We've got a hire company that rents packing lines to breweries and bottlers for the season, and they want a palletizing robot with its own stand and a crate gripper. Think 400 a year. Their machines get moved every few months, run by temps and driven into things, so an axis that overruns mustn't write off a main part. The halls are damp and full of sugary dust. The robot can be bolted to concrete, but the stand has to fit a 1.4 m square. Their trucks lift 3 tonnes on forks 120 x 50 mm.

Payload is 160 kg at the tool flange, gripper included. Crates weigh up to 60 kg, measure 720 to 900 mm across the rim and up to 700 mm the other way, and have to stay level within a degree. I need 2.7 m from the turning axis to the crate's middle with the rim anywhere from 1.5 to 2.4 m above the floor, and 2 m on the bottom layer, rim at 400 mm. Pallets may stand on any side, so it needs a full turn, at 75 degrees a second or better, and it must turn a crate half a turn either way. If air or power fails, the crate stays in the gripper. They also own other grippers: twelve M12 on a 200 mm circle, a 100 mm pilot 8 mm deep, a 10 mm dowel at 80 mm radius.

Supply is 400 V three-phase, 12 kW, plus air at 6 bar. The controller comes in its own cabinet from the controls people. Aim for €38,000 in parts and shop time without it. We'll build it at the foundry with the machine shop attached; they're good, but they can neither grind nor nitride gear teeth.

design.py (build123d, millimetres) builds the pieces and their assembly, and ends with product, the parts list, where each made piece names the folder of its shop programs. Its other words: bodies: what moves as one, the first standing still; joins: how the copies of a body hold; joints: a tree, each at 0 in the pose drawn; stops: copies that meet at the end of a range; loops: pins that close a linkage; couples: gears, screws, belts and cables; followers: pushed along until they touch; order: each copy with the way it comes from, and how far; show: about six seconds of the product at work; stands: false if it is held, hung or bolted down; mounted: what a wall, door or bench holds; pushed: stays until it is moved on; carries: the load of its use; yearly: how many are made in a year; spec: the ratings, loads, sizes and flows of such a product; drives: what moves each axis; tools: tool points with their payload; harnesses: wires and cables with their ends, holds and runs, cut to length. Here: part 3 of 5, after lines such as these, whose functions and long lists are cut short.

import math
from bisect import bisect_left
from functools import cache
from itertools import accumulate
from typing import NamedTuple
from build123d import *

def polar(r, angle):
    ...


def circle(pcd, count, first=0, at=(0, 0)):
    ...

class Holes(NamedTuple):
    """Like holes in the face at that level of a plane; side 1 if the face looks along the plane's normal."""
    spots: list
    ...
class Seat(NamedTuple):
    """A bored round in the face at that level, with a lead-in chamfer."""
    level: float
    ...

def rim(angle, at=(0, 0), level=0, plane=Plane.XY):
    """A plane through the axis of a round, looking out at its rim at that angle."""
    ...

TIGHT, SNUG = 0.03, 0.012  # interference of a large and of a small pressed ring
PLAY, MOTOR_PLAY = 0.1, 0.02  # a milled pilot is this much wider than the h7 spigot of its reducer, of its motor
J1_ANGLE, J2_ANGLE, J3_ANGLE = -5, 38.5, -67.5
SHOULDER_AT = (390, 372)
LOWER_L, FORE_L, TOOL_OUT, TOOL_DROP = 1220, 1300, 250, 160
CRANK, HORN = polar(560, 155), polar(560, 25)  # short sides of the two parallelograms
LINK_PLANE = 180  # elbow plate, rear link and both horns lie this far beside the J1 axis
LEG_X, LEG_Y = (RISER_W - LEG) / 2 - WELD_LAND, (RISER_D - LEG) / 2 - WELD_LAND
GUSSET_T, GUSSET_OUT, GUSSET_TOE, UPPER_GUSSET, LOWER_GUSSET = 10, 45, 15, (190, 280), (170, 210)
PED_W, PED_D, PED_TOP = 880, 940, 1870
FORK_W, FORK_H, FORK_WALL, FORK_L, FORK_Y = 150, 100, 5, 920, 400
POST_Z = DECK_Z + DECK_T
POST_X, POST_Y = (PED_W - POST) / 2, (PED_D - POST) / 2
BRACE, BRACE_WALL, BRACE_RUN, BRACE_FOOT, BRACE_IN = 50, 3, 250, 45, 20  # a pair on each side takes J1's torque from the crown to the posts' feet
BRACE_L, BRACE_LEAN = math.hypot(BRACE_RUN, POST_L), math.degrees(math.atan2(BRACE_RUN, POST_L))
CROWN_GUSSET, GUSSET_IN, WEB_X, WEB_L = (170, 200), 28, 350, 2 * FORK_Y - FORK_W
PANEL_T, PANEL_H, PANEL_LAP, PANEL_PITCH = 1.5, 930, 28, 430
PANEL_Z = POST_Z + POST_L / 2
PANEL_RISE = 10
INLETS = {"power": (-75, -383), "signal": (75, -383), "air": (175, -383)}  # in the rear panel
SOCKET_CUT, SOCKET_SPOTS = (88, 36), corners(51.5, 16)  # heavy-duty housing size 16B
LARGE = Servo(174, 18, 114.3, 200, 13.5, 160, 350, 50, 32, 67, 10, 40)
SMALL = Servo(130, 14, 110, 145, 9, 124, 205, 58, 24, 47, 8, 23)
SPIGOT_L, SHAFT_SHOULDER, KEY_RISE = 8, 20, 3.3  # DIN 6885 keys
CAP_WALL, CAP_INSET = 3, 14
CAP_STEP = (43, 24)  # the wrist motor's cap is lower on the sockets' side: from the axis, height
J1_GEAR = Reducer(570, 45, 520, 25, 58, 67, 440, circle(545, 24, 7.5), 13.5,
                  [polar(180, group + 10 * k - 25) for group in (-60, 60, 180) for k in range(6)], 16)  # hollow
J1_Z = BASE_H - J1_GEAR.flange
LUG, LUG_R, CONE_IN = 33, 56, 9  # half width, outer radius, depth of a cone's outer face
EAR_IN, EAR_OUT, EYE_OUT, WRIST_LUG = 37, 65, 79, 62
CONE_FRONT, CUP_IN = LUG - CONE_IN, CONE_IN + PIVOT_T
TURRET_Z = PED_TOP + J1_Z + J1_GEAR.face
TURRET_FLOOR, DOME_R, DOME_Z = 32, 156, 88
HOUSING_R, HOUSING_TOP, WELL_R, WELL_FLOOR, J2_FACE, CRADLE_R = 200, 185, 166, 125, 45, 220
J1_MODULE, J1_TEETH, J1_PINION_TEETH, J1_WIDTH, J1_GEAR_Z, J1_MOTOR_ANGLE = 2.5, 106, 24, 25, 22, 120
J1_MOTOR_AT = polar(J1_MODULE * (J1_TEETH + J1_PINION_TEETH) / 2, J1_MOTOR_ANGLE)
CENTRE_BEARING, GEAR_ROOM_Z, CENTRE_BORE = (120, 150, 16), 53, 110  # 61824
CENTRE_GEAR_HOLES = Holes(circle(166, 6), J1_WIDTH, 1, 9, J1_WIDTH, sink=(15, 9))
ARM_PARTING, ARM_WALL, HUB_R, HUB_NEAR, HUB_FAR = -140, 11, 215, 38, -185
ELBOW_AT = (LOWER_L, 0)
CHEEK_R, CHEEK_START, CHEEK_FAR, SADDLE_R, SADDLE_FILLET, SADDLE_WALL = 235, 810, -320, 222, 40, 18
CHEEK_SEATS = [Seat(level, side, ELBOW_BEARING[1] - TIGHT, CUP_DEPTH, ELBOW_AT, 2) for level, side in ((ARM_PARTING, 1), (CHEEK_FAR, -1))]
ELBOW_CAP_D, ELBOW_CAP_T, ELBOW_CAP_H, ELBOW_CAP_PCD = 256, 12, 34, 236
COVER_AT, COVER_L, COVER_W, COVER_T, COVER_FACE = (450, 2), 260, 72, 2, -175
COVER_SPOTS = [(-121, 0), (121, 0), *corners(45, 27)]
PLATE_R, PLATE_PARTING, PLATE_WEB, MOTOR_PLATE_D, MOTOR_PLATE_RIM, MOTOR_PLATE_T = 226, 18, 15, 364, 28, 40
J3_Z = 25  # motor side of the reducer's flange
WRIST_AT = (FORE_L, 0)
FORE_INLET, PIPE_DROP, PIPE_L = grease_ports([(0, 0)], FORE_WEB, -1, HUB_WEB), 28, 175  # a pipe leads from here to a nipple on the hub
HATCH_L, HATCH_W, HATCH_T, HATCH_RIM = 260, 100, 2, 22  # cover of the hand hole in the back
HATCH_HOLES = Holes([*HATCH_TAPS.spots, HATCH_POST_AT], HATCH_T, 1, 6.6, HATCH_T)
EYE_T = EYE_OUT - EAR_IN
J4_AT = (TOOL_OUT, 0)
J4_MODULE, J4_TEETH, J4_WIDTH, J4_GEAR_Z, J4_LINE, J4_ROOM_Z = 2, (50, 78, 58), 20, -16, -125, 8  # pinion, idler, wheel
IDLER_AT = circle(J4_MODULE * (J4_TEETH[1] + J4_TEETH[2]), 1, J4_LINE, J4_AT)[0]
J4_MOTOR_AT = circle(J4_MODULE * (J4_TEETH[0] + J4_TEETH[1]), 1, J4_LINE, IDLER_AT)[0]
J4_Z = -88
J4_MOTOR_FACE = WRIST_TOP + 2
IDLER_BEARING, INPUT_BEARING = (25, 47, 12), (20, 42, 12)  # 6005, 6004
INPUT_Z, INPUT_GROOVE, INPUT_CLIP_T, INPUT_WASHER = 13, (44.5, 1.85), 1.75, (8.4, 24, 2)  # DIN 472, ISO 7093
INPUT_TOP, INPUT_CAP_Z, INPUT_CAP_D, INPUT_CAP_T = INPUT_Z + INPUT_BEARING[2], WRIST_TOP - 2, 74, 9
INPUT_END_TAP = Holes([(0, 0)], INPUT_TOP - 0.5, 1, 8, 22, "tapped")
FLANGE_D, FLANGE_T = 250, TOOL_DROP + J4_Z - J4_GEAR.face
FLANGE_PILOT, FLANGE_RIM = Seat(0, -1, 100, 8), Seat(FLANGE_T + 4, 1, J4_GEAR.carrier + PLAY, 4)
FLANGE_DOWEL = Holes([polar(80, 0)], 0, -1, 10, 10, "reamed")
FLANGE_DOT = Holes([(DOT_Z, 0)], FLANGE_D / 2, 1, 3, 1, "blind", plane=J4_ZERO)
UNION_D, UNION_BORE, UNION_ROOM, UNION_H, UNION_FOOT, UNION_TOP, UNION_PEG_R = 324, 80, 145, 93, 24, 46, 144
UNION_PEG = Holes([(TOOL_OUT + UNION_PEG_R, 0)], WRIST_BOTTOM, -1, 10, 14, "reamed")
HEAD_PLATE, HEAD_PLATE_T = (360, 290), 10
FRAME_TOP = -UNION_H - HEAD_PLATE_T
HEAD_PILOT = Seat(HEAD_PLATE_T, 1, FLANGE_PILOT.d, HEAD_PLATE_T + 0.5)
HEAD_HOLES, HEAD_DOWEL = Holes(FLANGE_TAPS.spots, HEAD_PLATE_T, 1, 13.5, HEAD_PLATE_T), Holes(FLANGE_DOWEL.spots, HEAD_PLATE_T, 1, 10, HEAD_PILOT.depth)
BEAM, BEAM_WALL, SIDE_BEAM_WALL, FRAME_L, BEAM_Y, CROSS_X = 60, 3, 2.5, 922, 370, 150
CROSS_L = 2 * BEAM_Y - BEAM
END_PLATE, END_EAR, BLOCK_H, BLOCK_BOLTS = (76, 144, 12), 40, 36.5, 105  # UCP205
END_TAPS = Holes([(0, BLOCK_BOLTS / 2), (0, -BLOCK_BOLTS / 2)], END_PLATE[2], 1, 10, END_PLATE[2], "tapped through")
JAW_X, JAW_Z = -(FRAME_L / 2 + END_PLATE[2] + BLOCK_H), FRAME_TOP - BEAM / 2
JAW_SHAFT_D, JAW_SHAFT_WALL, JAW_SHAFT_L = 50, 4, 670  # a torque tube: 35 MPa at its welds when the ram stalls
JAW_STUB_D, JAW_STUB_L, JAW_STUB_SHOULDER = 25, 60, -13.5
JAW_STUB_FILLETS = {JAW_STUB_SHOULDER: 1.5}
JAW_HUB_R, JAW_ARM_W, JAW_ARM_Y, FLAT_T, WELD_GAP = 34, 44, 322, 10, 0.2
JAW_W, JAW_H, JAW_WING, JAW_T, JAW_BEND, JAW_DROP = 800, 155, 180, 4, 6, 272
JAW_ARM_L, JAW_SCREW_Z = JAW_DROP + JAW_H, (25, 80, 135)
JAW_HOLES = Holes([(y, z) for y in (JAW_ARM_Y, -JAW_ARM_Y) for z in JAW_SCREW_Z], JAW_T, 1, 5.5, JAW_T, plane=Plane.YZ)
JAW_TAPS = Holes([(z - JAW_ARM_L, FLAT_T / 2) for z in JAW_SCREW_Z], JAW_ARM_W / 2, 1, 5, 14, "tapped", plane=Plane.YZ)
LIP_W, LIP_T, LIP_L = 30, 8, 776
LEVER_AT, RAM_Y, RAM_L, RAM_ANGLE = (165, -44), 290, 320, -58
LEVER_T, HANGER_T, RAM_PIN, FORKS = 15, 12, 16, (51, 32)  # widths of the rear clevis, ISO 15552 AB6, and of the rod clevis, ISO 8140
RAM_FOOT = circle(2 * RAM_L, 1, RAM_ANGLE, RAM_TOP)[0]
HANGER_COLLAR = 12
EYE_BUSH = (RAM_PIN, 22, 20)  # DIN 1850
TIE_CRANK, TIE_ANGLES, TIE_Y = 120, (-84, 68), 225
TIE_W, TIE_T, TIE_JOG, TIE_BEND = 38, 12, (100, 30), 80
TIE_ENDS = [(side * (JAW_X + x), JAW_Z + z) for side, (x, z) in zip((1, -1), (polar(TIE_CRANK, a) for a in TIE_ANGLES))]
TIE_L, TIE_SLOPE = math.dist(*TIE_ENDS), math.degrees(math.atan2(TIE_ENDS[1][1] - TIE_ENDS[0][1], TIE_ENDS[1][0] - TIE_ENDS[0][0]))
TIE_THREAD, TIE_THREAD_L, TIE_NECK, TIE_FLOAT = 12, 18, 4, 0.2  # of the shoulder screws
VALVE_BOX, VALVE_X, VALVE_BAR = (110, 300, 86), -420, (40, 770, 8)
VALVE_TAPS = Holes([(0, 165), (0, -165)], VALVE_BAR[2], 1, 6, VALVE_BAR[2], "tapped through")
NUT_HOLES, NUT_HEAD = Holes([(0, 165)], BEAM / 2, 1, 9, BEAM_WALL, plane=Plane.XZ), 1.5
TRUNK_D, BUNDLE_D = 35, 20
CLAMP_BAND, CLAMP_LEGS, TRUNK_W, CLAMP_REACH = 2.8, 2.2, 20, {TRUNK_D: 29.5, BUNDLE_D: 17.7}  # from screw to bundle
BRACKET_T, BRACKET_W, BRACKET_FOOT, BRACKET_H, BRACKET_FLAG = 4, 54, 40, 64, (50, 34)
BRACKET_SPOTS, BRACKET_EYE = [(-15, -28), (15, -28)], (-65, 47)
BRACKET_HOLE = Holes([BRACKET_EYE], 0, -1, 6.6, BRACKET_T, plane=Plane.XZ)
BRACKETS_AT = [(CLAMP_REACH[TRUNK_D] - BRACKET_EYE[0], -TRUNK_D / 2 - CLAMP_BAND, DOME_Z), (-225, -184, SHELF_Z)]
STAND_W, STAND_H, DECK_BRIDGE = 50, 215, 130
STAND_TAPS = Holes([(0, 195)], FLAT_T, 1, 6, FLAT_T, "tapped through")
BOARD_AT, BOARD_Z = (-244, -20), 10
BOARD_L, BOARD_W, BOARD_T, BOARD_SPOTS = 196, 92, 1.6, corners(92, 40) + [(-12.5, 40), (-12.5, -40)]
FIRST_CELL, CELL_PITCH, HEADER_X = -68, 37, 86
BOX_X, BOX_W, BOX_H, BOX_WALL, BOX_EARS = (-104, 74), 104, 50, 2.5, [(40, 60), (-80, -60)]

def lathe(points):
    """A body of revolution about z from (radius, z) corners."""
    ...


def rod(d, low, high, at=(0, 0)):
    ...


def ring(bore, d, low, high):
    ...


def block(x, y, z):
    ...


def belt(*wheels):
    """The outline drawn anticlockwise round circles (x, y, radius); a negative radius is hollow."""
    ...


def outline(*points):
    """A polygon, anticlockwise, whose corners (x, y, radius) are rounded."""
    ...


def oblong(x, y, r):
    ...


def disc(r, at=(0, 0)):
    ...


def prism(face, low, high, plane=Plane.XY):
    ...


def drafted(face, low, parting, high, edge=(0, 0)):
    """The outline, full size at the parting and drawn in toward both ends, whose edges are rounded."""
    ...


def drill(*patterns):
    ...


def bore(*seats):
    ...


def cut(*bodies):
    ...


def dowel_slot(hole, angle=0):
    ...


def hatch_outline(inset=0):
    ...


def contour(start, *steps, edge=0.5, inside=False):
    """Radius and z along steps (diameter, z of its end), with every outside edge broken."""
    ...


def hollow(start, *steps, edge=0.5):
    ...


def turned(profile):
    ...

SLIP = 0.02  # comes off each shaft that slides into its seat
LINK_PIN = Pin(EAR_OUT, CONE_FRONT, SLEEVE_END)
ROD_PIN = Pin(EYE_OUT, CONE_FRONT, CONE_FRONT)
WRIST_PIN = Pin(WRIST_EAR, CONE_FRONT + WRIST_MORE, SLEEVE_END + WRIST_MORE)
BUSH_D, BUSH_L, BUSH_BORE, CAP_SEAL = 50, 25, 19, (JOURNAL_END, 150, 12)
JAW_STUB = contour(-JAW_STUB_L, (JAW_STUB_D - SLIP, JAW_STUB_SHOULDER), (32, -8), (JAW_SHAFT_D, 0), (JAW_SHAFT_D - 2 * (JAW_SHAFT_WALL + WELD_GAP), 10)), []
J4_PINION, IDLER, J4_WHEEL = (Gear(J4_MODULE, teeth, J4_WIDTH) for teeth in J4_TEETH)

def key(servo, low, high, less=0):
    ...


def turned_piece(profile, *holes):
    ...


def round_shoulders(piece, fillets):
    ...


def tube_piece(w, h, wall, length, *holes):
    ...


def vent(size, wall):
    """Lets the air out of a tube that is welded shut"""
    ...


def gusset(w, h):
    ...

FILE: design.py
def make_pedestal_brace():
    with BuildPart() as brace:
        add(tube_piece(BRACE, BRACE, BRACE_WALL, BRACE_L + BRACE, vent(BRACE, BRACE_WALL)))
        for z, keep in ((-BRACE_L / 2, Keep.TOP), (BRACE_L / 2, Keep.BOTTOM)):
            split(bisect_by=Plane(Pos(0, 0, z) * Rot(0, -BRACE_LEAN, 0)), keep=keep)
    return brace.part


def make_crown_gusset():
    return gusset(*CROWN_GUSSET)


def make_fork_web():
    with BuildPart() as web:
        Box(GUSSET_T, FORK_H, WEB_L)
    return web.part


def panel(post):
    with BuildPart() as sheet:
        with BuildSketch():
            with Locations((0, PANEL_RISE)):
                RectangleRounded(2 * (post + PANEL_LAP), PANEL_H, 3)
            with GridLocations(2 * post, PANEL_PITCH, 2, 3):
                Circle(3.5, mode=Mode.SUBTRACT)
        extrude(amount=PANEL_T)
    return sheet.part


def make_side_panel():
    return panel(POST_X)


def make_front_panel():
    return panel(POST_Y)


def make_rear_panel():
    with BuildPart() as sheet:
        add(panel(POST_Y))
        with BuildSketch():
            with Locations(INLETS["power"], INLETS["signal"]):
                RectangleRounded(*SOCKET_CUT, 2)
                with Locations(*SOCKET_SPOTS):
                    Circle(2.25)
            with Locations(INLETS["air"]):
                Circle(10.25)
        extrude(amount=PANEL_T, mode=Mode.SUBTRACT)
    return sheet.part


def make_arm_cover():
    with BuildPart() as cover:
        with BuildSketch():
            SlotOverall(COVER_L, COVER_W)
            with Locations(*COVER_SPOTS):
                Circle(3.3, mode=Mode.SUBTRACT)
        extrude(amount=COVER_T)
    return cover.part


def make_forearm_cover():
    return flat_piece(hatch_outline(), HATCH_T, HATCH_HOLES)


def make_cable_stand():
    with BuildPart() as stand:
        with BuildSketch():
            Rectangle(STAND_W, STAND_H, align=(Align.CENTER, Align.MIN))
        extrude(amount=FLAT_T)
        fillet(stand.edges().filter_by(Axis.Z).group_by(Axis.Y)[-1], 10)
        drill(STAND_TAPS, EARTH_TAPS)
    return stand.part


EARTH_TAPS = STAND_TAPS._replace(spots=[(0, 45)])


def make_cable_bracket():
    t = BRACKET_T
    with BuildPart() as bracket:
        with BuildSketch(Plane.YZ):
            add(outline((-BRACKET_FOOT, 0), (0, 0, 2 * t), (0, BRACKET_H), (-t, BRACKET_H), (-t, t, t), (-BRACKET_FOOT, t)))
        extrude(amount=BRACKET_W / 2, both=True)
        add(block((-BRACKET_W / 2 - BRACKET_FLAG[0], 0), (-t, 0), (BRACKET_H - BRACKET_FLAG[1], BRACKET_H)))
        drill(Holes(BRACKET_SPOTS, t, 1, 6.6, t), BRACKET_HOLE)
    return bracket.part


# Mouldings and the board

def eight_sided(across, radius):
    return outline(*[(*polar(across / 2 / math.cos(math.pi / 8), 22.5 + 45 * k), radius) for k in range(8)])


def cap_spots(servo):
    return circle(servo.across - 2 * CAP_INSET, 4, 45)


def cap_step(wall=0):
    (y, z), far = CAP_STEP, SMALL.across
    return drafted(oblong((-far, far), (-far, wall - y), 10), z - wall, SMALL.cap, SMALL.cap, (3 + wall, 0))


def cap_outside(servo):
    well = lathe([(0, -1), (2.25, -1), (2.25, CAP_WALL), (4.5, CAP_WALL), (5.5, servo.cap + 1), (0, servo.cap + 1)])
    with BuildPart() as cap:
        add(drafted(eight_sided(servo.across, 26), 0, 0, servo.cap, (0, 9)))
        if servo == SMALL:
            cut(cap_step())
        for at in cap_spots(servo):  # screw wells
            cut(Pos(*at) * Rot(0, 0, math.degrees(math.atan2(-at[1], -at[0]))) * well)
    return cap.part


def cap_inside(servo):
    with BuildPart() as room:
        add(drafted(eight_sided(servo.across - 2 * CAP_WALL, 26 - CAP_WALL), 0, 0, servo.cap - CAP_WALL, (0, 9 - CAP_WALL)))
        if servo == SMALL:
            cut(cap_step(CAP_WALL))
        cut(*[drafted(disc(8, at), 0, servo.cap, servo.cap) for at in cap_spots(servo)])
    return room.part


def encoder_cap(servo):
    with BuildPart() as cap:
        add(cap_outside(servo))
        cut(cap_inside(servo))
    return cap.part


def make_encoder_cap():
    return encoder_cap(LARGE)


def make_wrist_encoder_cap():
    return encoder_cap(SMALL)


def box_outside():
    with BuildPart() as box:
        add(drafted(oblong(BOX_X, (-BOX_W / 2, BOX_W / 2), 5), 0, 0, BOX_H, (0, 3.5)))
        add([prism(belt((x, y, 7), (x, y / 2, 7)), 0, BOX_WALL) for x, y in BOX_EARS])
        cut(*[rod(4.5, 0, BOX_WALL, at) for at in BOX_EARS])
    return box.part


def box_inside():
    y = BOX_W / 2 - BOX_WALL
    with BuildPart() as room:
        add(drafted(oblong((BOX_X[0] + BOX_WALL, BOX_X[1] - BOX_WALL), (-y, y), 2.5), 0, 0, BOX_H - BOX_WALL, (0, 1)))
        add(drafted(oblong((0, BOX_X[1] + 5), (1.5 - y, y - 1.5), 2), 0, 0, BOARD_Z + BOARD_T + 1.5))  # the board's end, with its socket, stands out
    return room.part


def make_battery_cover():
    with BuildPart() as cover:
        add(box_outside())
        cut(box_inside())
    return cover.part


def make_battery_board():
    with BuildPart() as board:
        with BuildSketch():
            Rectangle(BOARD_L, BOARD_W)
            with Locations(*BOARD_SPOTS):
                Circle(2.15, mode=Mode.SUBTRACT)
            with Locations((FIRST_CELL + 1.5 * CELL_PITCH, 0)), GridLocations(CELL_PITCH, 31.8, 4, 2):
                Circle(1.9, mode=Mode.SUBTRACT)
        extrude(amount=BOARD_T)
    return board.part


# Gripping head

def make_head_plate():
    with BuildPart() as plate:
        with BuildSketch():
            RectangleRounded(*HEAD_PLATE, 20)
        extrude(amount=HEAD_PLATE_T)
        bore(HEAD_PILOT)
        drill(HEAD_HOLES)
        cut(dowel_slot(HEAD_DOWEL))
    return plate.part


def make_head_beam():
    return tube_piece(BEAM, BEAM, SIDE_BEAM_WALL, FRAME_L, vent(BEAM, SIDE_BEAM_WALL))


def make_head_cross_beam():
    return tube_piece(BEAM, BEAM, BEAM_WALL, CROSS_L, NUT_HOLES)


def make_end_plate():
    (width, length, thickness), ear = END_PLATE, END_EAR / 2
    side = [(ear, -length / 2), (width / 2, -width / 2), (width / 2, width / 2), (ear, length / 2)]
    return flat_piece(outline(*[(k * x, k * y, 6) for k in (1, -1) for x, y in side]), thickness, END_TAPS)


def flat_piece(face, thickness, *holes):
    with BuildPart() as flat:
        with BuildSketch():
            add(face)
        extrude(amount=thickness)
        drill(*holes)
    return flat.part


SHAFT_HOLE = Holes([(0, 0)], FLAT_T, 1, JAW_SHAFT_D + 2 * WELD_GAP, FLAT_T)
LEVER_SEAT = Seat(LEVER_T, 1, SHAFT_HOLE.d, LEVER_T + 0.5)
LEVER_EYE, HANGER_EYE, TIE_EYES = (Holes(spots, t, 1, d, t + 1, "reamed") for spots, d, t in (
    ([LEVER_AT], RAM_PIN, LEVER_T), ([RAM_FOOT], EYE_BUSH[1], HANGER_T), ([(-TIE_L / 2, 0), (TIE_L / 2, 0)], EYE_BUSH[1], TIE_T)))
CRANK_TAP = Holes([(TIE_CRANK, 0)], LEVER_T, 1, TIE_THREAD, LEVER_T, "tapped through")


def make_valve_bar():
    x, y = VALVE_BAR[0] / 2, VALVE_BAR[1] / 2
    return flat_piece(oblong((-x, x), (-y, y), 6), VALVE_BAR[2], VALVE_TAPS)


def make_jaw_shaft():
    with BuildPart() as shaft:
        add(ring(JAW_SHAFT_D - 2 * JAW_SHAFT_WALL, JAW_SHAFT_D, -JAW_SHAFT_L / 2, JAW_SHAFT_L / 2))
        drill(vent(JAW_SHAFT_D, JAW_SHAFT_WALL))
    return shaft.part


def make_jaw_stub():
    with BuildPart() as stub:
        add(turned(JAW_STUB))
        round_shoulders(stub, JAW_STUB_FILLETS)
    return stub.part


def make_jaw_arm():
    x, neck, tip = JAW_ARM_W / 2, 30, 6
    wheels = [(0, 0, JAW_HUB_R), (-x - neck, -40, -neck), (-x + neck, -JAW_DROP, neck), (tip, tip - JAW_ARM_L, tip), (x - tip, tip - JAW_ARM_L, tip), (x + neck, -40, -neck)]
    return flat_piece(belt(*wheels), FLAT_T, SHAFT_HOLE, JAW_TAPS)


def lever(face, eye):
    with BuildPart() as arm:
        add(flat_piece(face, LEVER_T, eye))
        bore(LEVER_SEAT)
    return arm.part


def make_jaw_lever():
    slope = math.degrees(math.atan2(LEVER_AT[1], LEVER_AT[0]))
    under, over = ((*polar(105, slope + side * 51), -60) for side in (-1, 1))
    return lever(belt((0, 0, JAW_HUB_R), under, (*LEVER_AT, RAM_PIN), over), LEVER_EYE)


def make_tie_crank():
    return lever(belt((0, 0, JAW_HUB_R), (TIE_CRANK, 0, 14)), CRANK_TAP)


def make_tie_link():
    (x, y), half, r = TIE_JOG, TIE_W / 2, TIE_BEND
    underside = [(-TIE_L / 2, 0, half), (-x, r - y - half, r), (x, y - half - r, -r)]
    return flat_piece(belt(*[(k * a, k * b, radius) for k in (1, -1) for a, b, radius in underside]), TIE_T, TIE_EYES)


def make_ram_hanger():
    (x, z), collar = RAM_FOOT, BEAM / 2 + HANGER_COLLAR
    with BuildPart() as hanger:
        with BuildSketch():
            add(outline((collar - CROSS_X, JAW_Z + collar, 16), (-collar - CROSS_X, JAW_Z + collar, 16), (-collar - CROSS_X, JAW_Z - collar, 60),
                        (x + 31, z + 18, 8), (x - 18, z + 18, 17), (x - 18, z - 18, 17), (x + 62, z - 18, 24)))
            add(belt((2 - CROSS_X, JAW_Z - 75, 20), (14 - CROSS_X, z + 110, 8)), mode=Mode.SUBTRACT)
            with Locations((-CROSS_X, JAW_Z)):
                RectangleRounded(BEAM + 2 * WELD_GAP, BEAM + 2 * WELD_GAP, 2 * BEAM_WALL, mode=Mode.SUBTRACT)
        extrude(amount=HANGER_T)
        drill(HANGER_EYE)
    return hanger.part


def make_jaw_lip():
    with BuildPart() as lip:
        Box(LIP_W, LIP_T, LIP_L)
    return lip.part


def make_jaw_plate():
    y, t = JAW_W / 2, JAW_T
    with BuildPart() as jaw:
        with BuildSketch():
            add(outline((JAW_WING, y), (0, y, JAW_BEND + t), (0, -y, JAW_BEND + t), (JAW_WING, -y), (JAW_WING, t - y), (t, t - y, JAW_BEND), (t, y - t, JAW_BEND), (JAW_WING, y - t)))
        extrude(amount=JAW_H)
        drill(JAW_HOLES)
    return jaw.part


# Bought parts; the balls, cranks, discs, teeth and lip seals inside motors and reducers are left out

HEADS = {4: (7, 3), 6: (10, 5), 8: (13, 6), 10: (16, 8), 12: (18, 10), 16: (24, 14), 20: (30, 17)}  # ISO 4762: head, key
BUTTON_HEADS = {5: (9.5, 3), 6: (10.5, 4)}  # ISO 7380


def hexagon(across, low, high):
    return prism(Face(Wire.make_polygon(circle(across / math.cos(math.pi / 6), 6))), low, high)


@cache
def make_cap_screw(d, length):
    head, socket = HEADS[d]
    with BuildPart() as screw:
        add(lathe([(0, -length), (d / 2 - 0.5, -length), (d / 2, 0.5 - length), (d / 2, 0), (head / 2, 0), (head / 2, 0.9 * d), (head / 2 - 0.09 * d, d), (0, d)]))
        cut(hexagon(socket, 0.45 * d, d))
    return screw.part


@cache
def make_button_screw(d=6, length=12):
    head, socket = BUTTON_HEADS[d]
    dome = [(a * head / 2, b * 0.55 * d) for a, b in ((1, 0), (1, 0.15), (0.9, 0.4), (0.7, 0.73), (0.4, 1), (0, 1))]
    with BuildPart() as screw:
        add(lathe([(0, -length), (d / 2 - 0.6, -length), (d / 2, 0.6 - length), (d / 2, 0), *dome]))
        cut(hexagon(socket, 1, d))
    return screw.part


def make_shoulder_screw():
    top = EYE_BUSH[2] + TIE_FLOAT
    with BuildPart() as screw:
        add(turned((contour(-TIE_THREAD_L, (TIE_THREAD, -TIE_NECK), (9.6, 0), (RAM_PIN - 0.04, top), (24, top + 10)), [])))
        cut(hexagon(8, top + 3.4, top + 10))
    return screw.part


def make_eye_bush():
    bore, d, length = EYE_BUSH
    return turned_piece((contour(-length / 2, (d + TIGHT, length / 2), edge=0.4), hollow(-length / 2, (bore, length / 2), edge=0.4)))


def make_hexagon_bolt(length):
    with BuildPart() as bolt:
        add(hexagon(30, 0, 12.5))
        add(rod(20, -length, 0))
    return bolt.part


def make_ring(bore, d, width):
    with BuildPart() as piece:
        add(ring(bore, d, 0, width))
    return piece.part


def make_nut(d, across, height):
    with BuildPart() as nut:
        add(hexagon(across, 0, height))
        cut(rod(d, 0, height))
    return nut.part


def make_stop_nut(d, across, height, total):
    with BuildPart() as nut:
        add(make_nut(d, across, height))
        add(ring(d, 0.9 * across, height, total))
    return nut.part


def make_rivet_nut():
    return turned_piece((contour(-16.5, (8.9, 0), (13, NUT_HEAD), edge=0.4), [(3, -16.5), (3, -10), (3.6, -10), (3.6, NUT_HEAD)]))


def make_o_ring(bore, cord):
    with BuildPart() as seal:
        Torus((bore + cord) / 2, cord / 2)
    return seal.part


def make_dowel(d, length):
    return turned_piece((contour(0, (d, length), edge=d / 20), []))


def make_locknut(thread, d, width):
    with BuildPart() as nut:
        add(turned((contour(0, (d, width), edge=1.5), hollow(0, (thread, width)))))
        with PolarLocations(d / 2, 4):
            Box(5, d / 10, 3 * width, mode=Mode.SUBTRACT)
    return nut.part


def make_circlip(bore, groove, thickness):
    with BuildPart() as clip:
        add(ring(0.9 * bore, groove, 0, thickness))
        cut(block((0, bore), (-0.09 * bore, 0.09 * bore), (0, thickness)))
    return clip.part


def make_lip_seal(shaft, d, width):
    r, h = shaft / 2, (d - shaft) / 2
    with BuildPart() as seal:
        add(lathe([(r + a * h, b * width) for a, b in ((0.2, 0), (1, 0), (1, 1), (0.8, 1), (0.8, 0.3), (0.3, 0.3), (0.3, 0.95), (0.18, 0.95), (0, 0.72), (0.18, 0.3))]))
    return seal.part


def raceway(bore, d, z):
    return 0.19 * bore + 0.31 * d + 0.25 * z


def make_taper_cup(bore, d, total, cone, cup):
    with BuildPart() as outer:
        add(lathe([(raceway(bore, d, 0) + 0.04, 0), (d / 2 - 1, 0), (d / 2, 1), (d / 2, cup), (raceway(bore, d, cup) + 0.04, cup)]))
    return outer.part


def make_taper_cone(bore, d, total, cone, cup):
    low, high, rib, corner = total - cone + 2, total - 3.5, bore / 2 + (d - bore) / 7, round(d / 80, 1)
    with BuildPart() as inner:  # with its rollers as one band
        add(lathe([(bore / 2 + 0.6, total - cone), (rib, total - cone), (rib, low), (raceway(bore, d, low), low), (raceway(bore, d, high), high), (rib + 4, high), (rib + 4, total),
                   (bore / 2 + corner, total), (bore / 2, total - corner), (bore / 2, total - cone + 0.6)]))
    return inner.part


def ball_bearing(bore, d, width):
    split, ball = bore + 0.32 * (d - bore), 0.15 * (d - bore)
    with BuildPart() as inner:  # with its balls as one band
        add(ring(bore, split, 0, width))
        with Locations((0, 0, width / 2)):
            Torus((bore + d) / 4, ball)
    with BuildPart() as outer:
        add(ring(split + 0.1, d, 0, width))
        with Locations((0, 0, width / 2)):
            Torus((bore + d) / 4, ball + 0.05, mode=Mode.SUBTRACT)
    return inner.part, outer.part


def sockets(servo):
    """Mouth and diameter of the power and the M17 pulse coder socket."""
    return {"power": (Vector(0, -servo.across / 2 - 20, servo.length - 76), servo.plug + 4), "coder": (Vector(0, -servo.across / 2 - 16, servo.length - 24), 20)}


def servo_inside(servo):
    """Bore of the frame, ends of the stator, and bearing size."""
    return servo.across - 16, servo.foot + 22, servo.length - 75, (servo.shaft + 8, 2 * servo.shaft + 4, 15)


def make_servo_frame(servo):
    room, _, _, (shaft, seat, width) = servo_inside(servo)
    with BuildPart() as frame:
        with BuildSketch():
            Rectangle(servo.flange, servo.flange)
            Circle(servo.pcd / 2 + servo.hole, mode=Mode.INTERSECT)
        extrude(amount=servo.foot)
        add(prism(eight_sided(servo.across, 8), 0, servo.length))
        add(turned((contour(-SPIGOT_L, (servo.pilot - 0.02, 1)), [])))
        for z in (servo.foot + 30, servo.length - 105):  # seams between end shields and stator
            cut(prism(eight_sided(servo.across + 4, 8), z, z + 1.5) - prism(eight_sided(servo.across - 2, 8), z, z + 1.5))
        for mouth, d in sockets(servo).values():
            add(block((-d / 2 - 5, d / 2 + 5), (-servo.across / 2 - 4, 0), (mouth.Z - d / 2 - 5, mouth.Z + d / 2 + 5)))
            add(Plane.XZ * rod(d, servo.across / 2, -mouth.Y, (0, mouth.Z)))
        cut(rod(room, 8 + width, servo.length - 20), rod(seat, 8, servo.length - 20 + width), rod(shaft + 1, -SPIGOT_L, servo.length))
        drill(Holes(circle(servo.pcd, 4, 45), servo.foot, 1, servo.hole, servo.foot), cap_taps(servo))
    return frame.part


def cap_taps(servo):
    return Holes(cap_spots(servo), servo.length, 1, 4, 10, "tapped")


def shaft_tap(servo):
    return Holes([(0, 0)], -servo.reach, -1, 10, 24, "tapped")


def make_servo_stator(servo):
    room, low, high, _ = servo_inside(servo)
    with BuildPart() as stator:
        add(ring(0.6 * room + 1.5, room, low + 12, high - 12))
        add(ring(0.66 * room, 0.92 * room, low - 8, high + 8))  # winding heads
    return stator.part


def make_servo_rotor(servo):
    room, low, high, (shaft, _, _) = servo_inside(servo)
    with BuildPart() as rotor:
        add(turned((contour(-servo.reach, (servo.shaft - 0.01, -SHAFT_SHOULDER), (shaft - 0.06, 23.05), (shaft + 6, low + 12), (0.6 * room, high - 12), (shaft + 6, high + 18), (0.76 * room, high + 24),
                            (shaft + 6, servo.length - 20.05), (shaft - 0.06, servo.length - 2), (12, servo.length + 22)), [])))
        add(key(servo, 2 - servo.reach, -SHAFT_SHOULDER - 3, 0.3))
        drill(shaft_tap(servo))
    return rotor.part


def make_servo_brake(servo):
    room, _, high, (shaft, _, _) = servo_inside(servo)
    with BuildPart() as brake:
        add(ring(shaft + 12, room - 6, high + 12, servo.length - 20))
        cut(rod(0.8 * room, high + 17.7, high + 24.3))
    return brake.part


def make_pulse_coder():
    with BuildPart() as coder:
        add(rod(72, 0, 34))
        chamfer(coder.edges().group_by(Axis.Z)[-1], 3)
        cut(rod(12.2, 0, 23))
    return coder.part


def main_bearing_size(gear):
    return min((gear.pilot - gear.carrier) / 4, 11)


def main_bearing_levels(gear):
    return gear.back - 8 - 2 * main_bearing_size(gear), 5 - gear.front


def make_reducer_case(gear):
    b = main_bearing_size(gear)
    with BuildPart() as case:
        add(turned((contour(-gear.front, (gear.pilot - 0.04, -gear.flange), (gear.d, 0), (gear.pilot - 0.04, gear.back), edge=1), hollow(-gear.front, (gear.carrier + 1, gear.back)))))
        cut(*[rod(gear.carrier + 2 * b, z, z + 2 * b) for z in main_bearing_levels(gear)], ring(gear.pilot + 0.5, gear.pilot + 5.5, -1.5, 0))
        drill(Holes(gear.case_spots, 0, 1, gear.case_hole, gear.flange))
    return case.part


def carrier_taps(gear):
    return Holes(gear.out_spots, -gear.face, -1, gear.out_thread, 1.8 * gear.out_thread, "tapped")


def make_reducer_carrier(gear, way, *dowels):
    b = main_bearing_size(gear)
    with BuildPart() as carrier:
        add(turned((contour(-gear.face, (gear.carrier - 0.04, gear.back - 3), edge=1), hollow(-gear.face, (way, gear.back - 3)))))
        cut(*[ring(gear.carrier - 2 * b - 0.1, gear.d, z - 0.05, z + 2 * b + 0.05) for z in main_bearing_levels(gear)])
        drill(carrier_taps(gear), *dowels)
    return carrier.part


def make_main_bearing(gear):
    b = main_bearing_size(gear)
    return make_ring(gear.carrier - 2 * b, gear.carrier + 2 * b, 2 * b)


def make_case_o_ring(gear):
    with BuildPart() as seal:
        with Locations((0, 0, -0.55)):
            Torus(gear.pilot / 2 + 1.7, 0.95)
    return seal.part


INPUT_TAPS = Holes(CENTRE_GEAR_HOLES.spots, J1_GEAR_Z, 1, 8, J1_GEAR_Z - 4, "tapped through")
INPUT_L, INPUT_D = 88, 48


def make_j1_input():
    with BuildPart() as sleeve:
        add(turned((contour(-80, (136, 4), (190, J1_GEAR_Z), (CENTRE_BORE - 0.03, J1_GEAR_Z + 5)), hollow(-80, (104, J1_GEAR_Z + 5)))))
        drill(INPUT_TAPS)
    return sleeve.part


def make_input_gear():
    end, floor = -SHAFT_SHOULDER - INPUT_L, -LARGE.reach - 1
    with BuildPart() as gear:
        add(turned((contour(end, (INPUT_D, end + 20), (38, floor - 6), (INPUT_D, -SHAFT_SHOULDER)), hollow(end, (11, floor), (LARGE.shaft, -SHAFT_SHOULDER)))))
        cut(key(LARGE, floor, 0))
    return gear.part


def make_j4_input():
    with BuildPart() as shaft:
        add(turned((contour(J4_Z - 30, (32, J4_GEAR_Z), (SMALL.shaft + TIGHT, INPUT_Z), (INPUT_BEARING[0], INPUT_END_TAP.level)), [])))
        add(key(SMALL, J4_GEAR_Z + 1, J4_GEAR_Z + J4_WIDTH - 1, 0.3))
        drill(INPUT_END_TAP)
    return shaft.part


def make_outlet_plug():
    with BuildPart() as plug:  # its taper thread seals
        add(turned((contour(-7, (10, 1)), [])))
        cut(hexagon(5, -3, 1))
    return plug.part


GREASE_ELBOW_TAP = Holes([(-PIPE_DROP, 0)], 7, 1, 10, 8, "tapped", plane=rim(180), pitch=1)
PIPE_TAP = Holes([(0, 0)], PIPE_L, 1, 10, 8, "tapped", pitch=1)


def make_grease_elbow():
    with BuildPart() as elbow:
        add(block((-7, 8), (-7, 7), (-PIPE_DROP - 7, 0)))
        add(rod(10, 0, 7))
        cut(rod(4, -PIPE_DROP, 7))
        drill(GREASE_ELBOW_TAP)
    return elbow.part


def make_grease_pipe():
    return turned_piece((contour(-6, (10, 0), (13, PIPE_L)), [(2, -6), (2, PIPE_L)]), PIPE_TAP)


def make_buffer(d, height):
    with BuildPart() as buffer:
        add(turned((contour(0, (d, height), edge=2), [])))
        add(rod(10, -18, 0))
    return buffer.part


def clamp_eye(d):
    return Pos(CLAMP_REACH[d], 0, d / 2 + CLAMP_BAND)


def make_trunk_clamp():
    with BuildPart() as clamp:  # band and rubber lining as one
        add(clamp_eye(TRUNK_D) * Rot(90, 0, 0) * ring(TRUNK_D, TRUNK_D + 2 * CLAMP_BAND - 0.4, -TRUNK_W / 2, TRUNK_W / 2))
        add(block((-8, CLAMP_REACH[TRUNK_D] - 3), (-TRUNK_W / 2, TRUNK_W / 2), (0, CLAMP_LEGS)))
        cut(rod(6.4, 0, CLAMP_LEGS))
    return clamp.part


def make_cable_bush():
    return turned_piece((contour(-5, (BUSH_D + 10, 0), (BUSH_D + 1, BUSH_L), edge=1), hollow(-5, (BUSH_BORE, BUSH_L), edge=2)))


SOCKET_TAPS = Holes(SOCKET_SPOTS, 0, -1, 4, 8, "tapped through")


def make_panel_socket():
    with BuildPart() as socket:
        add(prism(oblong((-57, 57), (-22, 22), 4), 0, 8))
        add(prism(oblong((-43, 43), (-17, 17), 3), -18, 29))
        cut(prism(oblong((-39, 39), (-14, 14), 2), 14, 29))
        drill(SOCKET_TAPS)
    return socket.part


def make_air_inlet():
    with BuildPart() as fitting:
        add(hexagon(24, 0, 7))
        add(rod(20, -22, 20))
        cut(rod(8, -22, 20))
    return fitting.part


def make_standoff():
    with BuildPart() as pillar:
        add(hexagon(7, 0, BOARD_Z))
        add(rod(4, -8, 0))
        drill(STANDOFF_TAP)
    return pillar.part


STANDOFF_TAP = Holes([(0, 0)], BOARD_Z, 1, 4, 7, "tapped")
UNION_IN, UNION_OUT = [(214, 34), (228, 34)], [(205, -80), (155, -80)]  # air, signals: angle and height
UNION_DOWELS = [FLANGE_DOWEL._replace(side=1, depth=8), FLANGE_DOWEL._replace(level=-UNION_H)]


def union_port(angle, z):
    return Rot(0, 0, angle) * Pos(UNION_D / 2 + 14, 0, z) * Rot(0, 90, 0)


def make_union_stator():
    low, r = UNION_FOOT + 0.1 - UNION_H, FLANGE_D / 2
    with BuildPart() as stator:
        add(lathe([(r + 0.05, low), (UNION_D / 2, low), (UNION_D / 2, UNION_TOP), (r + 6, UNION_TOP), (r + 6, -6.1), (r + 0.05, -6.1)]))
        add([union_port(*port) * rod(17, -18, 0) for port in UNION_IN])
        with BuildSketch(Plane((UNION_PEG_R, 0, UNION_TOP))):
            SlotCenterToCenter(4, UNION_PEG.d + PLAY)
        extrude(amount=-10, mode=Mode.SUBTRACT)
        drill(FLANGE_DOT._replace(level=UNION_D / 2, d=14, depth=UNION_D / 2 - r, kind="through"))  # sight hole
    return stator.part

def make_union_rotor():
    spigot, ends = FLANGE_PILOT.d - SLIP, (-UNION_H - 7, 7)
    hub = contour(ends[0], (spigot, -UNION_H), (UNION_D, UNION_FOOT - UNION_H), (FLANGE_D, -6), (FLANGE_D + 10, 0), (spigot, ends[1]))
    with BuildPart() as rotor:
        add(turned((hub, hollow(ends[0], (UNION_BORE, 10 - UNION_H), (UNION_ROOM, -10), (UNION_BORE, ends[1])))))
        add([union_port(*port) * rod(17, -18, 0) for port in UNION_OUT])
        drill(HEAD_HOLES._replace(level=0, depth=UNION_H), UNION_DOWELS[1])
        cut(dowel_slot(UNION_DOWELS[0]))
    return rotor.part


VALVE_PORTS = {"air": (-110, 45), "signal": (110, 45), "a1": (-60, 22), "b1": (-30, 22), "a2": (30, 22), "b2": (60, 22), "s1": (-88, 18), "s2": (88, 18)}


def valve_port(name):
    return Pos(VALVE_BOX[0] / 2 + 12, *VALVE_PORTS[name]) * Rot(0, 90, 0)


def make_valve_terminal():
    x, y, h = VALVE_BOX[0] / 2, VALVE_BOX[1] / 2, VALVE_BOX[2]
    with BuildPart() as box:
        add(prism(oblong((-x, x), (-y, y), 6), 0, h - 6))
        add(prism(oblong((-x - 2, x + 2), (-y - 2, y + 2), 8), h - 6, h))
        add(prism(oblong((-20, 20), (-y - 28, y + 28), 6), 0, 3))
        add([valve_port(name) * rod(16, -14, 0) for name in VALVE_PORTS])
        drill(Holes(VALVE_TAPS.spots, 3, 1, 6.6, 3))
    return box.part


RAM_BODY, RAM_ROOM, RAM_SIZE, RAM_BORE, RAM_ROD, RAM_PORTS, RAM_TRAVEL = (37, 208), (78, 168), 75, 63, 20, (57, 188), [-3, 47]  # ISO 15552
LOCK_W, LOCK_H = 30, 20  # valve block on both ports
SENSOR_W, SENSOR_H = 14, 16  # position transmitter in the slot
SENSOR_PORT = Pos(-(RAM_SIZE + SENSOR_H) / 2, SENSOR_W / 2 + 8, RAM_ROOM[1] - 8) * Rot(-90, 0, 0)


def ram_port(z):
    return Pos(0, RAM_SIZE / 2 + LOCK_H + 14, z) * Rot(-90, 0, 0)


def sensor_slot():
    x = -RAM_SIZE / 2
    return prism(outline((x, -2.5), (x + 4, -3.5), (x + 4, 3.5), (x, 2.5)), *RAM_ROOM)


def make_ram_barrel():
    half, foot, gap, end = RAM_SIZE / 2, RAM_BODY[0] - 11, EYE_BUSH[2] / 2 + 0.5, RAM_BODY[1] + 27
    with BuildPart() as barrel:
        add(prism(oblong((-half, half), (-half, half), 9), foot, RAM_BODY[1]))
        add(rod(45, foot, end))
        add(prism(belt((0, 0, 18), (0, foot, 18)), -FORKS[0] / 2, FORKS[0] / 2, Plane.XZ))
        cut(block((-20, 20), (-gap, gap), (-20, foot)), Plane.XZ * rod(RAM_PIN, -half, half), rod(RAM_BORE, *RAM_ROOM), rod(RAM_ROD + 0.1, RAM_ROOM[0], end))
        cut(sensor_slot(), Rot(0, 0, 180) * sensor_slot())
        add(prism(oblong((-LOCK_W / 2, LOCK_W / 2), (RAM_PORTS[0] - 15, RAM_PORTS[1] + 15), 4), -half - LOCK_H, -half, Plane.XZ))
        add([ram_port(z) * rod(19, -16, 0) for z in RAM_PORTS])
    return barrel.part


def make_ram_sensor():
    with BuildPart() as sensor:
        add(block((-RAM_SIZE / 2 - SENSOR_H, -RAM_SIZE / 2), (-SENSOR_W / 2, SENSOR_W / 2), RAM_ROOM))
        add(sensor_slot())
        add(SENSOR_PORT * rod(8, -10, 0))
    return sensor.part


def make_ram_rod():
    half, gap = FORKS[1] / 2, LEVER_T / 2 + 0.5
    with BuildPart() as ram:
        add(rod(RAM_BORE - 0.1, RAM_ROOM[0] - RAM_TRAVEL[0], RAM_ROOM[1] - RAM_TRAVEL[1]))
        add(rod(RAM_ROD, RAM_ROOM[0] - RAM_TRAVEL[0], RAM_L - 64))
        add(hexagon(24, RAM_L - 72, RAM_L - 64))
        add(block((-half, half), (-half, half), (RAM_L - 64, RAM_L + 19)))
        cut(block((-20, 20), (-gap, gap), (RAM_L - 32, RAM_L + 20)), Plane.XZ * rod(RAM_PIN, -20, 20, (0, RAM_L)))
    return ram.part


PIN_GROOVE, PIN_PLAY = (15.2, 1.1), 0.2  # DIN 471


def make_clevis_pin(fork):
    groove = -fork - PIN_PLAY - PIN_GROOVE[1]
    return turned_piece((contour(groove - 3, (RAM_PIN - 0.05, groove), (PIN_GROOVE[0], groove + PIN_GROOVE[1]), (RAM_PIN - 0.05, 0), (21, 3)), []))


P_CLIP_D = BUNDLE_D  # diameter of the cable, pipe or hose that it holds
P_CLIP_W = 15  # width of the steel band
P_CLIP_T = 1  # thickness of the band
P_CLIP_LINER = 1.8  # thickness of the rubber under the band
P_CLIP_BEND = 1.5  # inner radius of the upper leg's bend
P_CLIP_HOLE = 6.4  # screw hole
P_CLIP_HX = 17.5  # from the bundle's axis to the screw
P_CLIP_END = 25.0  # from the bundle's axis to the legs' end
P_CLIP_RUN = 8.33  # straight rubber on the lower leg
P_CLIP_ARC = 298  # how far the rubber goes round the loop
P_CLIP_WIDE = 17.4  # width over the rubber


def make_p_clip_band():
    r, b = P_CLIP_D / 2 + P_CLIP_LINER + P_CLIP_T / 2, P_CLIP_BEND + P_CLIP_T / 2  # to the middle of the band: the loop, the upper leg's bend
    zl, zu = r + P_CLIP_T / 2, 1.5 * P_CLIP_T + 0.2
    fall = math.asin((zl - zu - b) / (r + b))
    xb = (r + b) * math.cos(fall)
    deg = math.degrees(fall)
    with BuildPart() as band:
        with BuildLine(Plane.XZ) as path:
            Line((P_CLIP_END, P_CLIP_T / 2), (0, P_CLIP_T / 2))
            CenterArc((0, zl), r, -90, -270 - deg)
            CenterArc((xb, zu + b), b, 180 - deg, 90 + deg)
            Line((xb, zu), (P_CLIP_END, zu))
        with BuildSketch(Plane(origin=(P_CLIP_END, 0, P_CLIP_T / 2), x_dir=(0, 1, 0), z_dir=(-1, 0, 0))):
            Rectangle(P_CLIP_W, P_CLIP_T)
        sweep(path=path.line)
        with Locations((P_CLIP_HX, 0)):
            Cylinder(P_CLIP_HOLE / 2, 10, mode=Mode.SUBTRACT)
        fillet(band.edges().filter_by(Axis.Z).group_by(Axis.X)[-1], 0.4 * P_CLIP_W)  # the legs' rounded ends
    return band.part


def make_p_clip_liner():
    r = P_CLIP_D / 2 + P_CLIP_LINER  # the band's inside
    zl = r + P_CLIP_T
    with BuildPart() as liner:
        with BuildSketch(Plane.YZ) as channel:  # a channel that grips the band's edges
            with Locations((0, (P_CLIP_T + P_CLIP_LINER - 0.8) / 2)):
                Rectangle(P_CLIP_WIDE, P_CLIP_T + P_CLIP_LINER + 0.8)
            with Locations((0, P_CLIP_T / 2)):
                Rectangle(P_CLIP_W + 0.1, P_CLIP_T + 0.1, mode=Mode.SUBTRACT)
            with Locations((0, -0.5)):
                Rectangle(P_CLIP_W - 4, 1.2, mode=Mode.SUBTRACT)
        extrude(amount=P_CLIP_RUN)
        revolve(channel.sketch, axis=Axis((0, 0, zl), (0, 1, 0)), revolution_arc=P_CLIP_ARC)
        split(bisect_by=Plane.XY)  # the screw presses the lips flat on the face below
    return liner.part


GREASE_NIPPLE_D = 10  # thread, major diameter
GREASE_NIPPLE_DEEP = 5.5  # length of the thread
GREASE_NIPPLE_AF = 11  # hexagon, across flats
GREASE_NIPPLE_BODY = 3  # height of the hexagon
GREASE_NIPPLE_ANGLE = 0  # the head's lean from the thread's axis
GREASE_NIPPLE_Z = 3  # height at which the head's axis leaves the thread's
GREASE_NIPPLE_OUT = 0  # along the head's axis to its foot
GREASE_NIPPLE_HEAD = 6.5  # diameter of the head's bead, which the coupler grips


def make_grease_nipple_nipple():
    lean = math.radians(GREASE_NIPPLE_ANGLE)
    along = (math.sin(lean), 0, math.cos(lean))
    with BuildPart() as nipple:
        Cylinder(GREASE_NIPPLE_D / 2, GREASE_NIPPLE_DEEP, align=(Align.CENTER, Align.CENTER, Align.MAX))
        chamfer(nipple.edges().group_by(Axis.Z)[0], 0.6)
        with BuildSketch():
            RegularPolygon(GREASE_NIPPLE_AF / 2, 6, major_radius=False, rotation=30)  # a flat faces +x
        extrude(amount=GREASE_NIPPLE_BODY)
        with BuildSketch(Plane(origin=(0, 0, GREASE_NIPPLE_Z), x_dir=(along[2], 0, -along[0]), z_dir=(0, -1, 0))):  # half the head
            f = GREASE_NIPPLE_OUT
            Polygon((0, 0), (3, 0), (3, f), (2.45, f + 1.4), (2.45, f + 2.8), (GREASE_NIPPLE_HEAD / 2, f + 3.8), (GREASE_NIPPLE_HEAD / 2, f + 4.9), (1.6, f + 7.5), (0, f + 7.5), align=None)
        revolve(axis=Axis((0, 0, GREASE_NIPPLE_Z), along))
        with Locations(Plane(origin=(0, 0, GREASE_NIPPLE_Z), x_dir=(along[2], 0, -along[0]), z_dir=along).offset(GREASE_NIPPLE_OUT + 7.5)):
            Cylinder(1, 1, mode=Mode.SUBTRACT)
            with Locations((0, 0, -0.9)):
                Sphere(0.9)  # the ball that closes it
        with Locations((0, 0, -GREASE_NIPPLE_DEEP)):
            Cylinder(1.25, GREASE_NIPPLE_DEEP + GREASE_NIPPLE_Z, align=(Align.CENTER, Align.CENTER, Align.MIN), mode=Mode.SUBTRACT)
    return nipple.part


PILLOW_BLOCK_H = BLOCK_H  # shaft height
PILLOW_BLOCK_L = 140  # length of the foot
PILLOW_BLOCK_A = 38  # width of the foot
PILLOW_BLOCK_E = BLOCK_BOLTS  # bolt spacing
PILLOW_BLOCK_HOLE = 13  # bolt slot width
PILLOW_BLOCK_SLOT = 18  # bolt slot length
PILLOW_BLOCK_G = 15  # foot thickness at the bolts
PILLOW_BLOCK_TOP = 71  # height in all
PILLOW_BLOCK_BODY = 27  # width of the housing round the bearing
PILLOW_BLOCK_BORE = JAW_STUB_D  # shaft diameter
PILLOW_BLOCK_SEAT = 52  # ball seat of the insert
PILLOW_BLOCK_B = 34.1  # inner ring's length
PILLOW_BLOCK_SHORT = 14.3  # inner ring from the middle to its short end
PILLOW_BLOCK_BO = 17  # insert's outer ring width
PILLOW_BLOCK_RIM = 33.7  # inner ring's outside
PILLOW_BLOCK_GRUB = 6  # two grub screws, 120 degrees apart
PILLOW_BLOCK_KEY = 3  # hexagon key for them
PILLOW_BLOCK_END = 5  # grub screws from the long end


def make_pillow_block_housing():
    hub = PILLOW_BLOCK_TOP - PILLOW_BLOCK_H
    with BuildPart() as housing:
        with BuildSketch():
            RectangleRounded(PILLOW_BLOCK_L, PILLOW_BLOCK_A, 0.3 * PILLOW_BLOCK_A)
        extrude(amount=PILLOW_BLOCK_G)
        fillet(housing.edges().group_by(Axis.Z)[-1], 2)
        with BuildSketch(Plane.XZ):
            with Locations((0, PILLOW_BLOCK_H)):
                Circle(hub)
            Polygon((-1.12 * hub, 0.5 * PILLOW_BLOCK_G), (1.12 * hub, 0.5 * PILLOW_BLOCK_G), (hub, PILLOW_BLOCK_H), (-hub, PILLOW_BLOCK_H), align=None)
        extrude(amount=PILLOW_BLOCK_BODY / 2, both=True)
        split(bisect_by=Plane.XY)  # nothing hangs below the foot
        with Locations(Pos(0, 0, PILLOW_BLOCK_H) * Rot(0, 40, 0)):  # the grease nipple
            Cylinder(3.5, hub + 3, align=(Align.CENTER, Align.CENTER, Align.MIN))
            Cylinder(2.2, hub + 7, align=(Align.CENTER, Align.CENTER, Align.MIN))
        with Locations((0, 0, PILLOW_BLOCK_H)):
            Sphere(PILLOW_BLOCK_SEAT / 2 + 0.2, mode=Mode.SUBTRACT)  # the insert swivels in this seat
        with Locations((0, PILLOW_BLOCK_BODY / 2, PILLOW_BLOCK_H)):
            Box(PILLOW_BLOCK_BO + 0.6, PILLOW_BLOCK_BODY, PILLOW_BLOCK_SEAT + 0.4, mode=Mode.SUBTRACT)  # the insert goes in here, turned on edge
        Box(1.7 * hub, PILLOW_BLOCK_A - 14, 0.6 * PILLOW_BLOCK_G, mode=Mode.SUBTRACT)  # hollow below
        with BuildSketch():
            with Locations((-PILLOW_BLOCK_E / 2, 0), (PILLOW_BLOCK_E / 2, 0)):
                SlotOverall(PILLOW_BLOCK_SLOT, PILLOW_BLOCK_HOLE)
        extrude(amount=PILLOW_BLOCK_G, mode=Mode.SUBTRACT)
    return housing.part


def make_pillow_block_outer_ring():
    with BuildPart() as ring:
        Sphere(PILLOW_BLOCK_SEAT / 2)
        Cylinder(PILLOW_BLOCK_SEAT, PILLOW_BLOCK_BO, mode=Mode.INTERSECT)
        Cylinder(PILLOW_BLOCK_RIM / 2 + 0.05, PILLOW_BLOCK_BO, mode=Mode.SUBTRACT)
        with Locations((0, 0, -PILLOW_BLOCK_BO / 2), (0, 0, PILLOW_BLOCK_BO / 2)):
            Cylinder(0.2 * PILLOW_BLOCK_RIM + 0.3 * PILLOW_BLOCK_SEAT, 2.4, mode=Mode.SUBTRACT)  # the seals lie a little deep
    return Location((0, 0, PILLOW_BLOCK_H), (90, 0, 0)) * ring.part


GRUB_TAPS = [Holes([(0, PILLOW_BLOCK_SHORT + PILLOW_BLOCK_END - PILLOW_BLOCK_B)], PILLOW_BLOCK_RIM / 2, 1, PILLOW_BLOCK_GRUB, (PILLOW_BLOCK_RIM - PILLOW_BLOCK_BORE) / 2, "tapped through",
                   plane=Plane(Pos(0, 0, PILLOW_BLOCK_H) * Rot(0, turn, 0))) for turn in (60, -60)]


def make_pillow_block_inner_ring():
    with BuildPart() as inner:
        add(Pos(0, PILLOW_BLOCK_SHORT, PILLOW_BLOCK_H) * Rot(90, 0, 0) * turned((contour(0, (PILLOW_BLOCK_RIM, PILLOW_BLOCK_B)), hollow(0, (PILLOW_BLOCK_BORE, PILLOW_BLOCK_B)))))
        drill(*GRUB_TAPS)
    return inner.part


def make_grub_screw():
    with BuildPart() as screw:
        add(turned((contour(-5, (PILLOW_BLOCK_GRUB, 0)), [])))
        cut(hexagon(PILLOW_BLOCK_KEY, -2, 0))
    return screw.part


EXTERNAL_CIRCLIP_T = 1  # ring thickness
EXTERNAL_CIRCLIP_LUG = 3.7  # height of the lugs, across the ring
EXTERNAL_CIRCLIP_B = 2.2  # ring's width opposite the gap
EXTERNAL_CIRCLIP_HOLE = 1.7  # plier holes
EXTERNAL_CIRCLIP_WIDE = 3.4  # width of a lug, along the ring
EXTERNAL_CIRCLIP_GROOVE = 15.2  # groove diameter
EXTERNAL_CIRCLIP_GAP = 3.3  # gap between the lugs, fitted


def make_external_circlip_ring():
    inner = EXTERNAL_CIRCLIP_GROOVE / 2  # it sits on the groove's floor
    across = EXTERNAL_CIRCLIP_GAP / 2 + EXTERNAL_CIRCLIP_WIDE / 2  # from the middle to a plier hole
    with BuildPart() as ring:
        with BuildSketch() as flat:
            with Locations((0, 0.2 * EXTERNAL_CIRCLIP_B)):
                Circle(inner + 0.8 * EXTERNAL_CIRCLIP_B)  # off centre: the ring thins towards its lugs
            with Locations((-across, -0.6 * inner), (across, -0.6 * inner)):
                Rectangle(EXTERNAL_CIRCLIP_WIDE, inner + EXTERNAL_CIRCLIP_LUG, align=(Align.CENTER, Align.MAX))
            Circle(inner + EXTERNAL_CIRCLIP_LUG, mode=Mode.INTERSECT)
            Circle(inner, mode=Mode.SUBTRACT)
            Rectangle(EXTERNAL_CIRCLIP_GAP, inner + 2 * EXTERNAL_CIRCLIP_LUG, align=(Align.CENTER, Align.MAX), mode=Mode.SUBTRACT)
            fillet(flat.vertices(), 0.15 * EXTERNAL_CIRCLIP_B)
            down = math.sqrt((inner + EXTERNAL_CIRCLIP_LUG - EXTERNAL_CIRCLIP_HOLE) ** 2 - across**2)
            with Locations((-across, -down), (across, -down)):
                Circle(EXTERNAL_CIRCLIP_HOLE / 2, mode=Mode.SUBTRACT)  # for the pliers
        extrude(amount=EXTERNAL_CIRCLIP_T)
    return ring.part


# Where the links stand; in the side frames x points forward, y up and z toward the motors

SIDE, FLIP = Rot(90, 0, 0), Rot(180, 0, 0)
BASE = Pos(0, 0, PED_TOP)
TURRET = Pos(0, 0, TURRET_Z) * Rot(0, 0, J1_ANGLE)
SHOULDER = TURRET * SIDE * Pos(*SHOULDER_AT)
LOWER = SHOULDER * Rot(0, 0, J2_ANGLE)
ELBOW = SHOULDER * Pos(*polar(LOWER_L, J2_ANGLE))
PLATE = ELBOW * Pos(0, 0, LINK_PLANE)
FORE = ELBOW * Rot(0, 0, J3_ANGLE)
LINK = SHOULDER * Pos(*CRANK, LINK_PLANE) * Rot(0, 0, J2_ANGLE)
ROD_PIVOT = PLATE * Pos(*HORN) * Rot(0, 0, J3_ANGLE) * FLIP
ROD = ROD_PIVOT * Pos(0, 0, EAR_IN + EYE_T / 2)
WRIST = ELBOW * Pos(*polar(FORE_L, J3_ANGLE)) * Rot(-90, 0, 0)
HEAD = WRIST * Pos(TOOL_OUT, 0, -TOOL_DROP)

MOTOR_PLATE = PLATE * Pos(0, 0, J3_Z)
MOTORS = [TURRET * Pos(*J1_MOTOR_AT, DOME_Z) * Rot(0, 0, J1_MOTOR_ANGLE + 180), SHOULDER * Pos(0, 0, WELL_FLOOR), MOTOR_PLATE * Pos(0, 0, MOTOR_PLATE_T) * Rot(0, 0, -90)]
J4_MOTOR = WRIST * Pos(*J4_MOTOR_AT, J4_MOTOR_FACE) * Rot(0, 0, -90)
J1_ROTOR = MOTORS[0] * Rot(0, 0, 180 / J1_PINION_TEETH)
J1_INPUT = TURRET * Rot(0, 0, J1_MOTOR_ANGLE)
J4_ROTOR = WRIST * Pos(*J4_MOTOR_AT, J4_MOTOR_FACE) * Rot(0, 0, J4_LINE)
J4_INPUT = WRIST * Pos(*J4_AT) * Rot(0, 0, J4_LINE)
J4_CAP = WRIST * Pos(*J4_AT, INPUT_CAP_Z)
IDLER_AXIS = WRIST * Pos(*IDLER_AT) * Rot(0, 0, J4_LINE + 180 / IDLER.teeth)
CASES = [BASE * Pos(0, 0, J1_Z) * FLIP, SHOULDER * Pos(0, 0, J2_FACE), MOTOR_PLATE, WRIST * Pos(*J4_AT, J4_Z)]
CARRIERS = [TURRET * Pos(0, 0, -J1_GEAR.face) * FLIP, LOWER * Pos(0, 0, J2_FACE), MOTOR_PLATE * Rot(0, 0, J3_ANGLE), CASES[3]]
CHEEK = LOWER * Pos(*ELBOW_AT)
ELBOW_CUPS = [CHEEK * Pos(0, 0, ARM_PARTING - CHEEK_SEATS[0].depth), CHEEK * Pos(0, 0, CHEEK_FAR + CHEEK_SEATS[1].depth) * FLIP]
CHEEK_CAP = CHEEK * Pos(0, 0, CHEEK_FAR) * FLIP
# Pivots, with z toward the pin's head: rear link below and above, wrist, front rod above and below
PIVOTS = [LINK, LINK * Pos(*ELBOW_AT), WRIST * SIDE * FLIP, ROD_PIVOT, ROD_PIVOT * Pos(*WRIST_AT)]
PINS = [LINK_PIN, LINK_PIN, WRIST_PIN, ROD_PIN, ROD_PIN]
LUG_FACES = [pivot * side * Pos(0, 0, pin.front - CONE_FRONT + LUG) * FLIP for pivot, pin in zip(PIVOTS, PINS) for side in (Pos(), FLIP)]  # z points into the lug
HORN_CAPS = [PLATE * Pos(*HORN, LUG), WRIST * SIDE * Pos(*HORN, LINK_PLANE + LUG)]
PANELS = [Rot(0, 0, a) * Pos(0, -y / 2, PANEL_Z) * SIDE for a, y in ((0, PED_D), (180, PED_D), (90, PED_W), (270, PED_W))]
PANEL_SCREWS = [place * Pos(side * x, k * PANEL_PITCH, PANEL_T) for place, x in zip(PANELS, (POST_X, POST_X, POST_Y, POST_Y)) for side in (1, -1) for k in (-1, 0, 1)]
INLET = {name: PANELS[3] * Pos(*at, PANEL_T) for name, at in INLETS.items()}
BOARD = TURRET * Pos(*BOARD_AT, TURRET_FLOOR) * Rot(0, 0, 90)
STAND = Pos(-CLAMP_REACH[TRUNK_D], TRUNK_D / 2 + CLAMP_BAND + FLAT_T, POST_Z) * SIDE
BRACKETS = [TURRET * Pos(*at) for at in BRACKETS_AT]
RISER_SIDES = [(Rot(0, 0, a), x, y) for a, x, y in ((0, LEG_X, LEG_Y), (90, LEG_Y, LEG_X), (180, LEG_X, LEG_Y), (270, LEG_Y, LEG_X))]
HEAD_ENDS = [HEAD, HEAD * Rot(0, 0, 180)]
END_PLATES = [end * Pos(-FRAME_L / 2, y, JAW_Z) * Rot(0, 0, -90) * SIDE for end in HEAD_ENDS for y in (-BEAM_Y, BEAM_Y)]
JAWS = [end * Pos(JAW_X, 0, JAW_Z) * SIDE for end in HEAD_ENDS]
BLOCKS = [plate * Pos(0, 0, END_PLATE[2]) * Rot(0, 0, 90 + 180 * k) for k, plate in enumerate(END_PLATES)]
RAMS = [end * Pos(RAM_FOOT[0], -RAM_Y, RAM_FOOT[1]) * Rot(0, -90 - RAM_ANGLE, 0) for end in HEAD_ENDS]
RAM_PINS = [ram * Pos(0, 0, z) * Rot(-90, 0, 0) for ram in RAMS for z in (0, RAM_L)]
JAW_PLATES = [end * Pos(JAW_X + JAW_ARM_W / 2, 0, JAW_Z - JAW_ARM_L) for end in HEAD_ENDS]
TIE_CRANKS = [jaw * Pos(0, 0, side * TIE_Y - LEVER_T / 2) * Rot(0, 0, a) for jaw, side, a in zip(JAWS, (-1, 1), TIE_ANGLES)]
TIE_PINS = [HEAD * SIDE * Pos(*end, LEVER_T / 2 - TIE_Y) for end in TIE_ENDS]
TIE_BUSHES = [pin * Pos(0, 0, (EYE_BUSH[2] + TIE_FLOAT) / 2) for pin in TIE_PINS]
TIE = TIE_BUSHES[0] * Rot(0, 0, TIE_SLOPE) * Pos(TIE_L / 2, 0, -TIE_T / 2)
VALVES = HEAD * Pos(VALVE_X, 0, FRAME_TOP + VALVE_BAR[2])
CROSS_BEAMS = [HEAD * Pos(x, 0, JAW_Z) * Rot(0, 0, 180) * SIDE for x in (-CROSS_X, CROSS_X)]
BUSH = CHEEK_CAP * Pos(0, 0, ELBOW_CAP_H) * FLIP
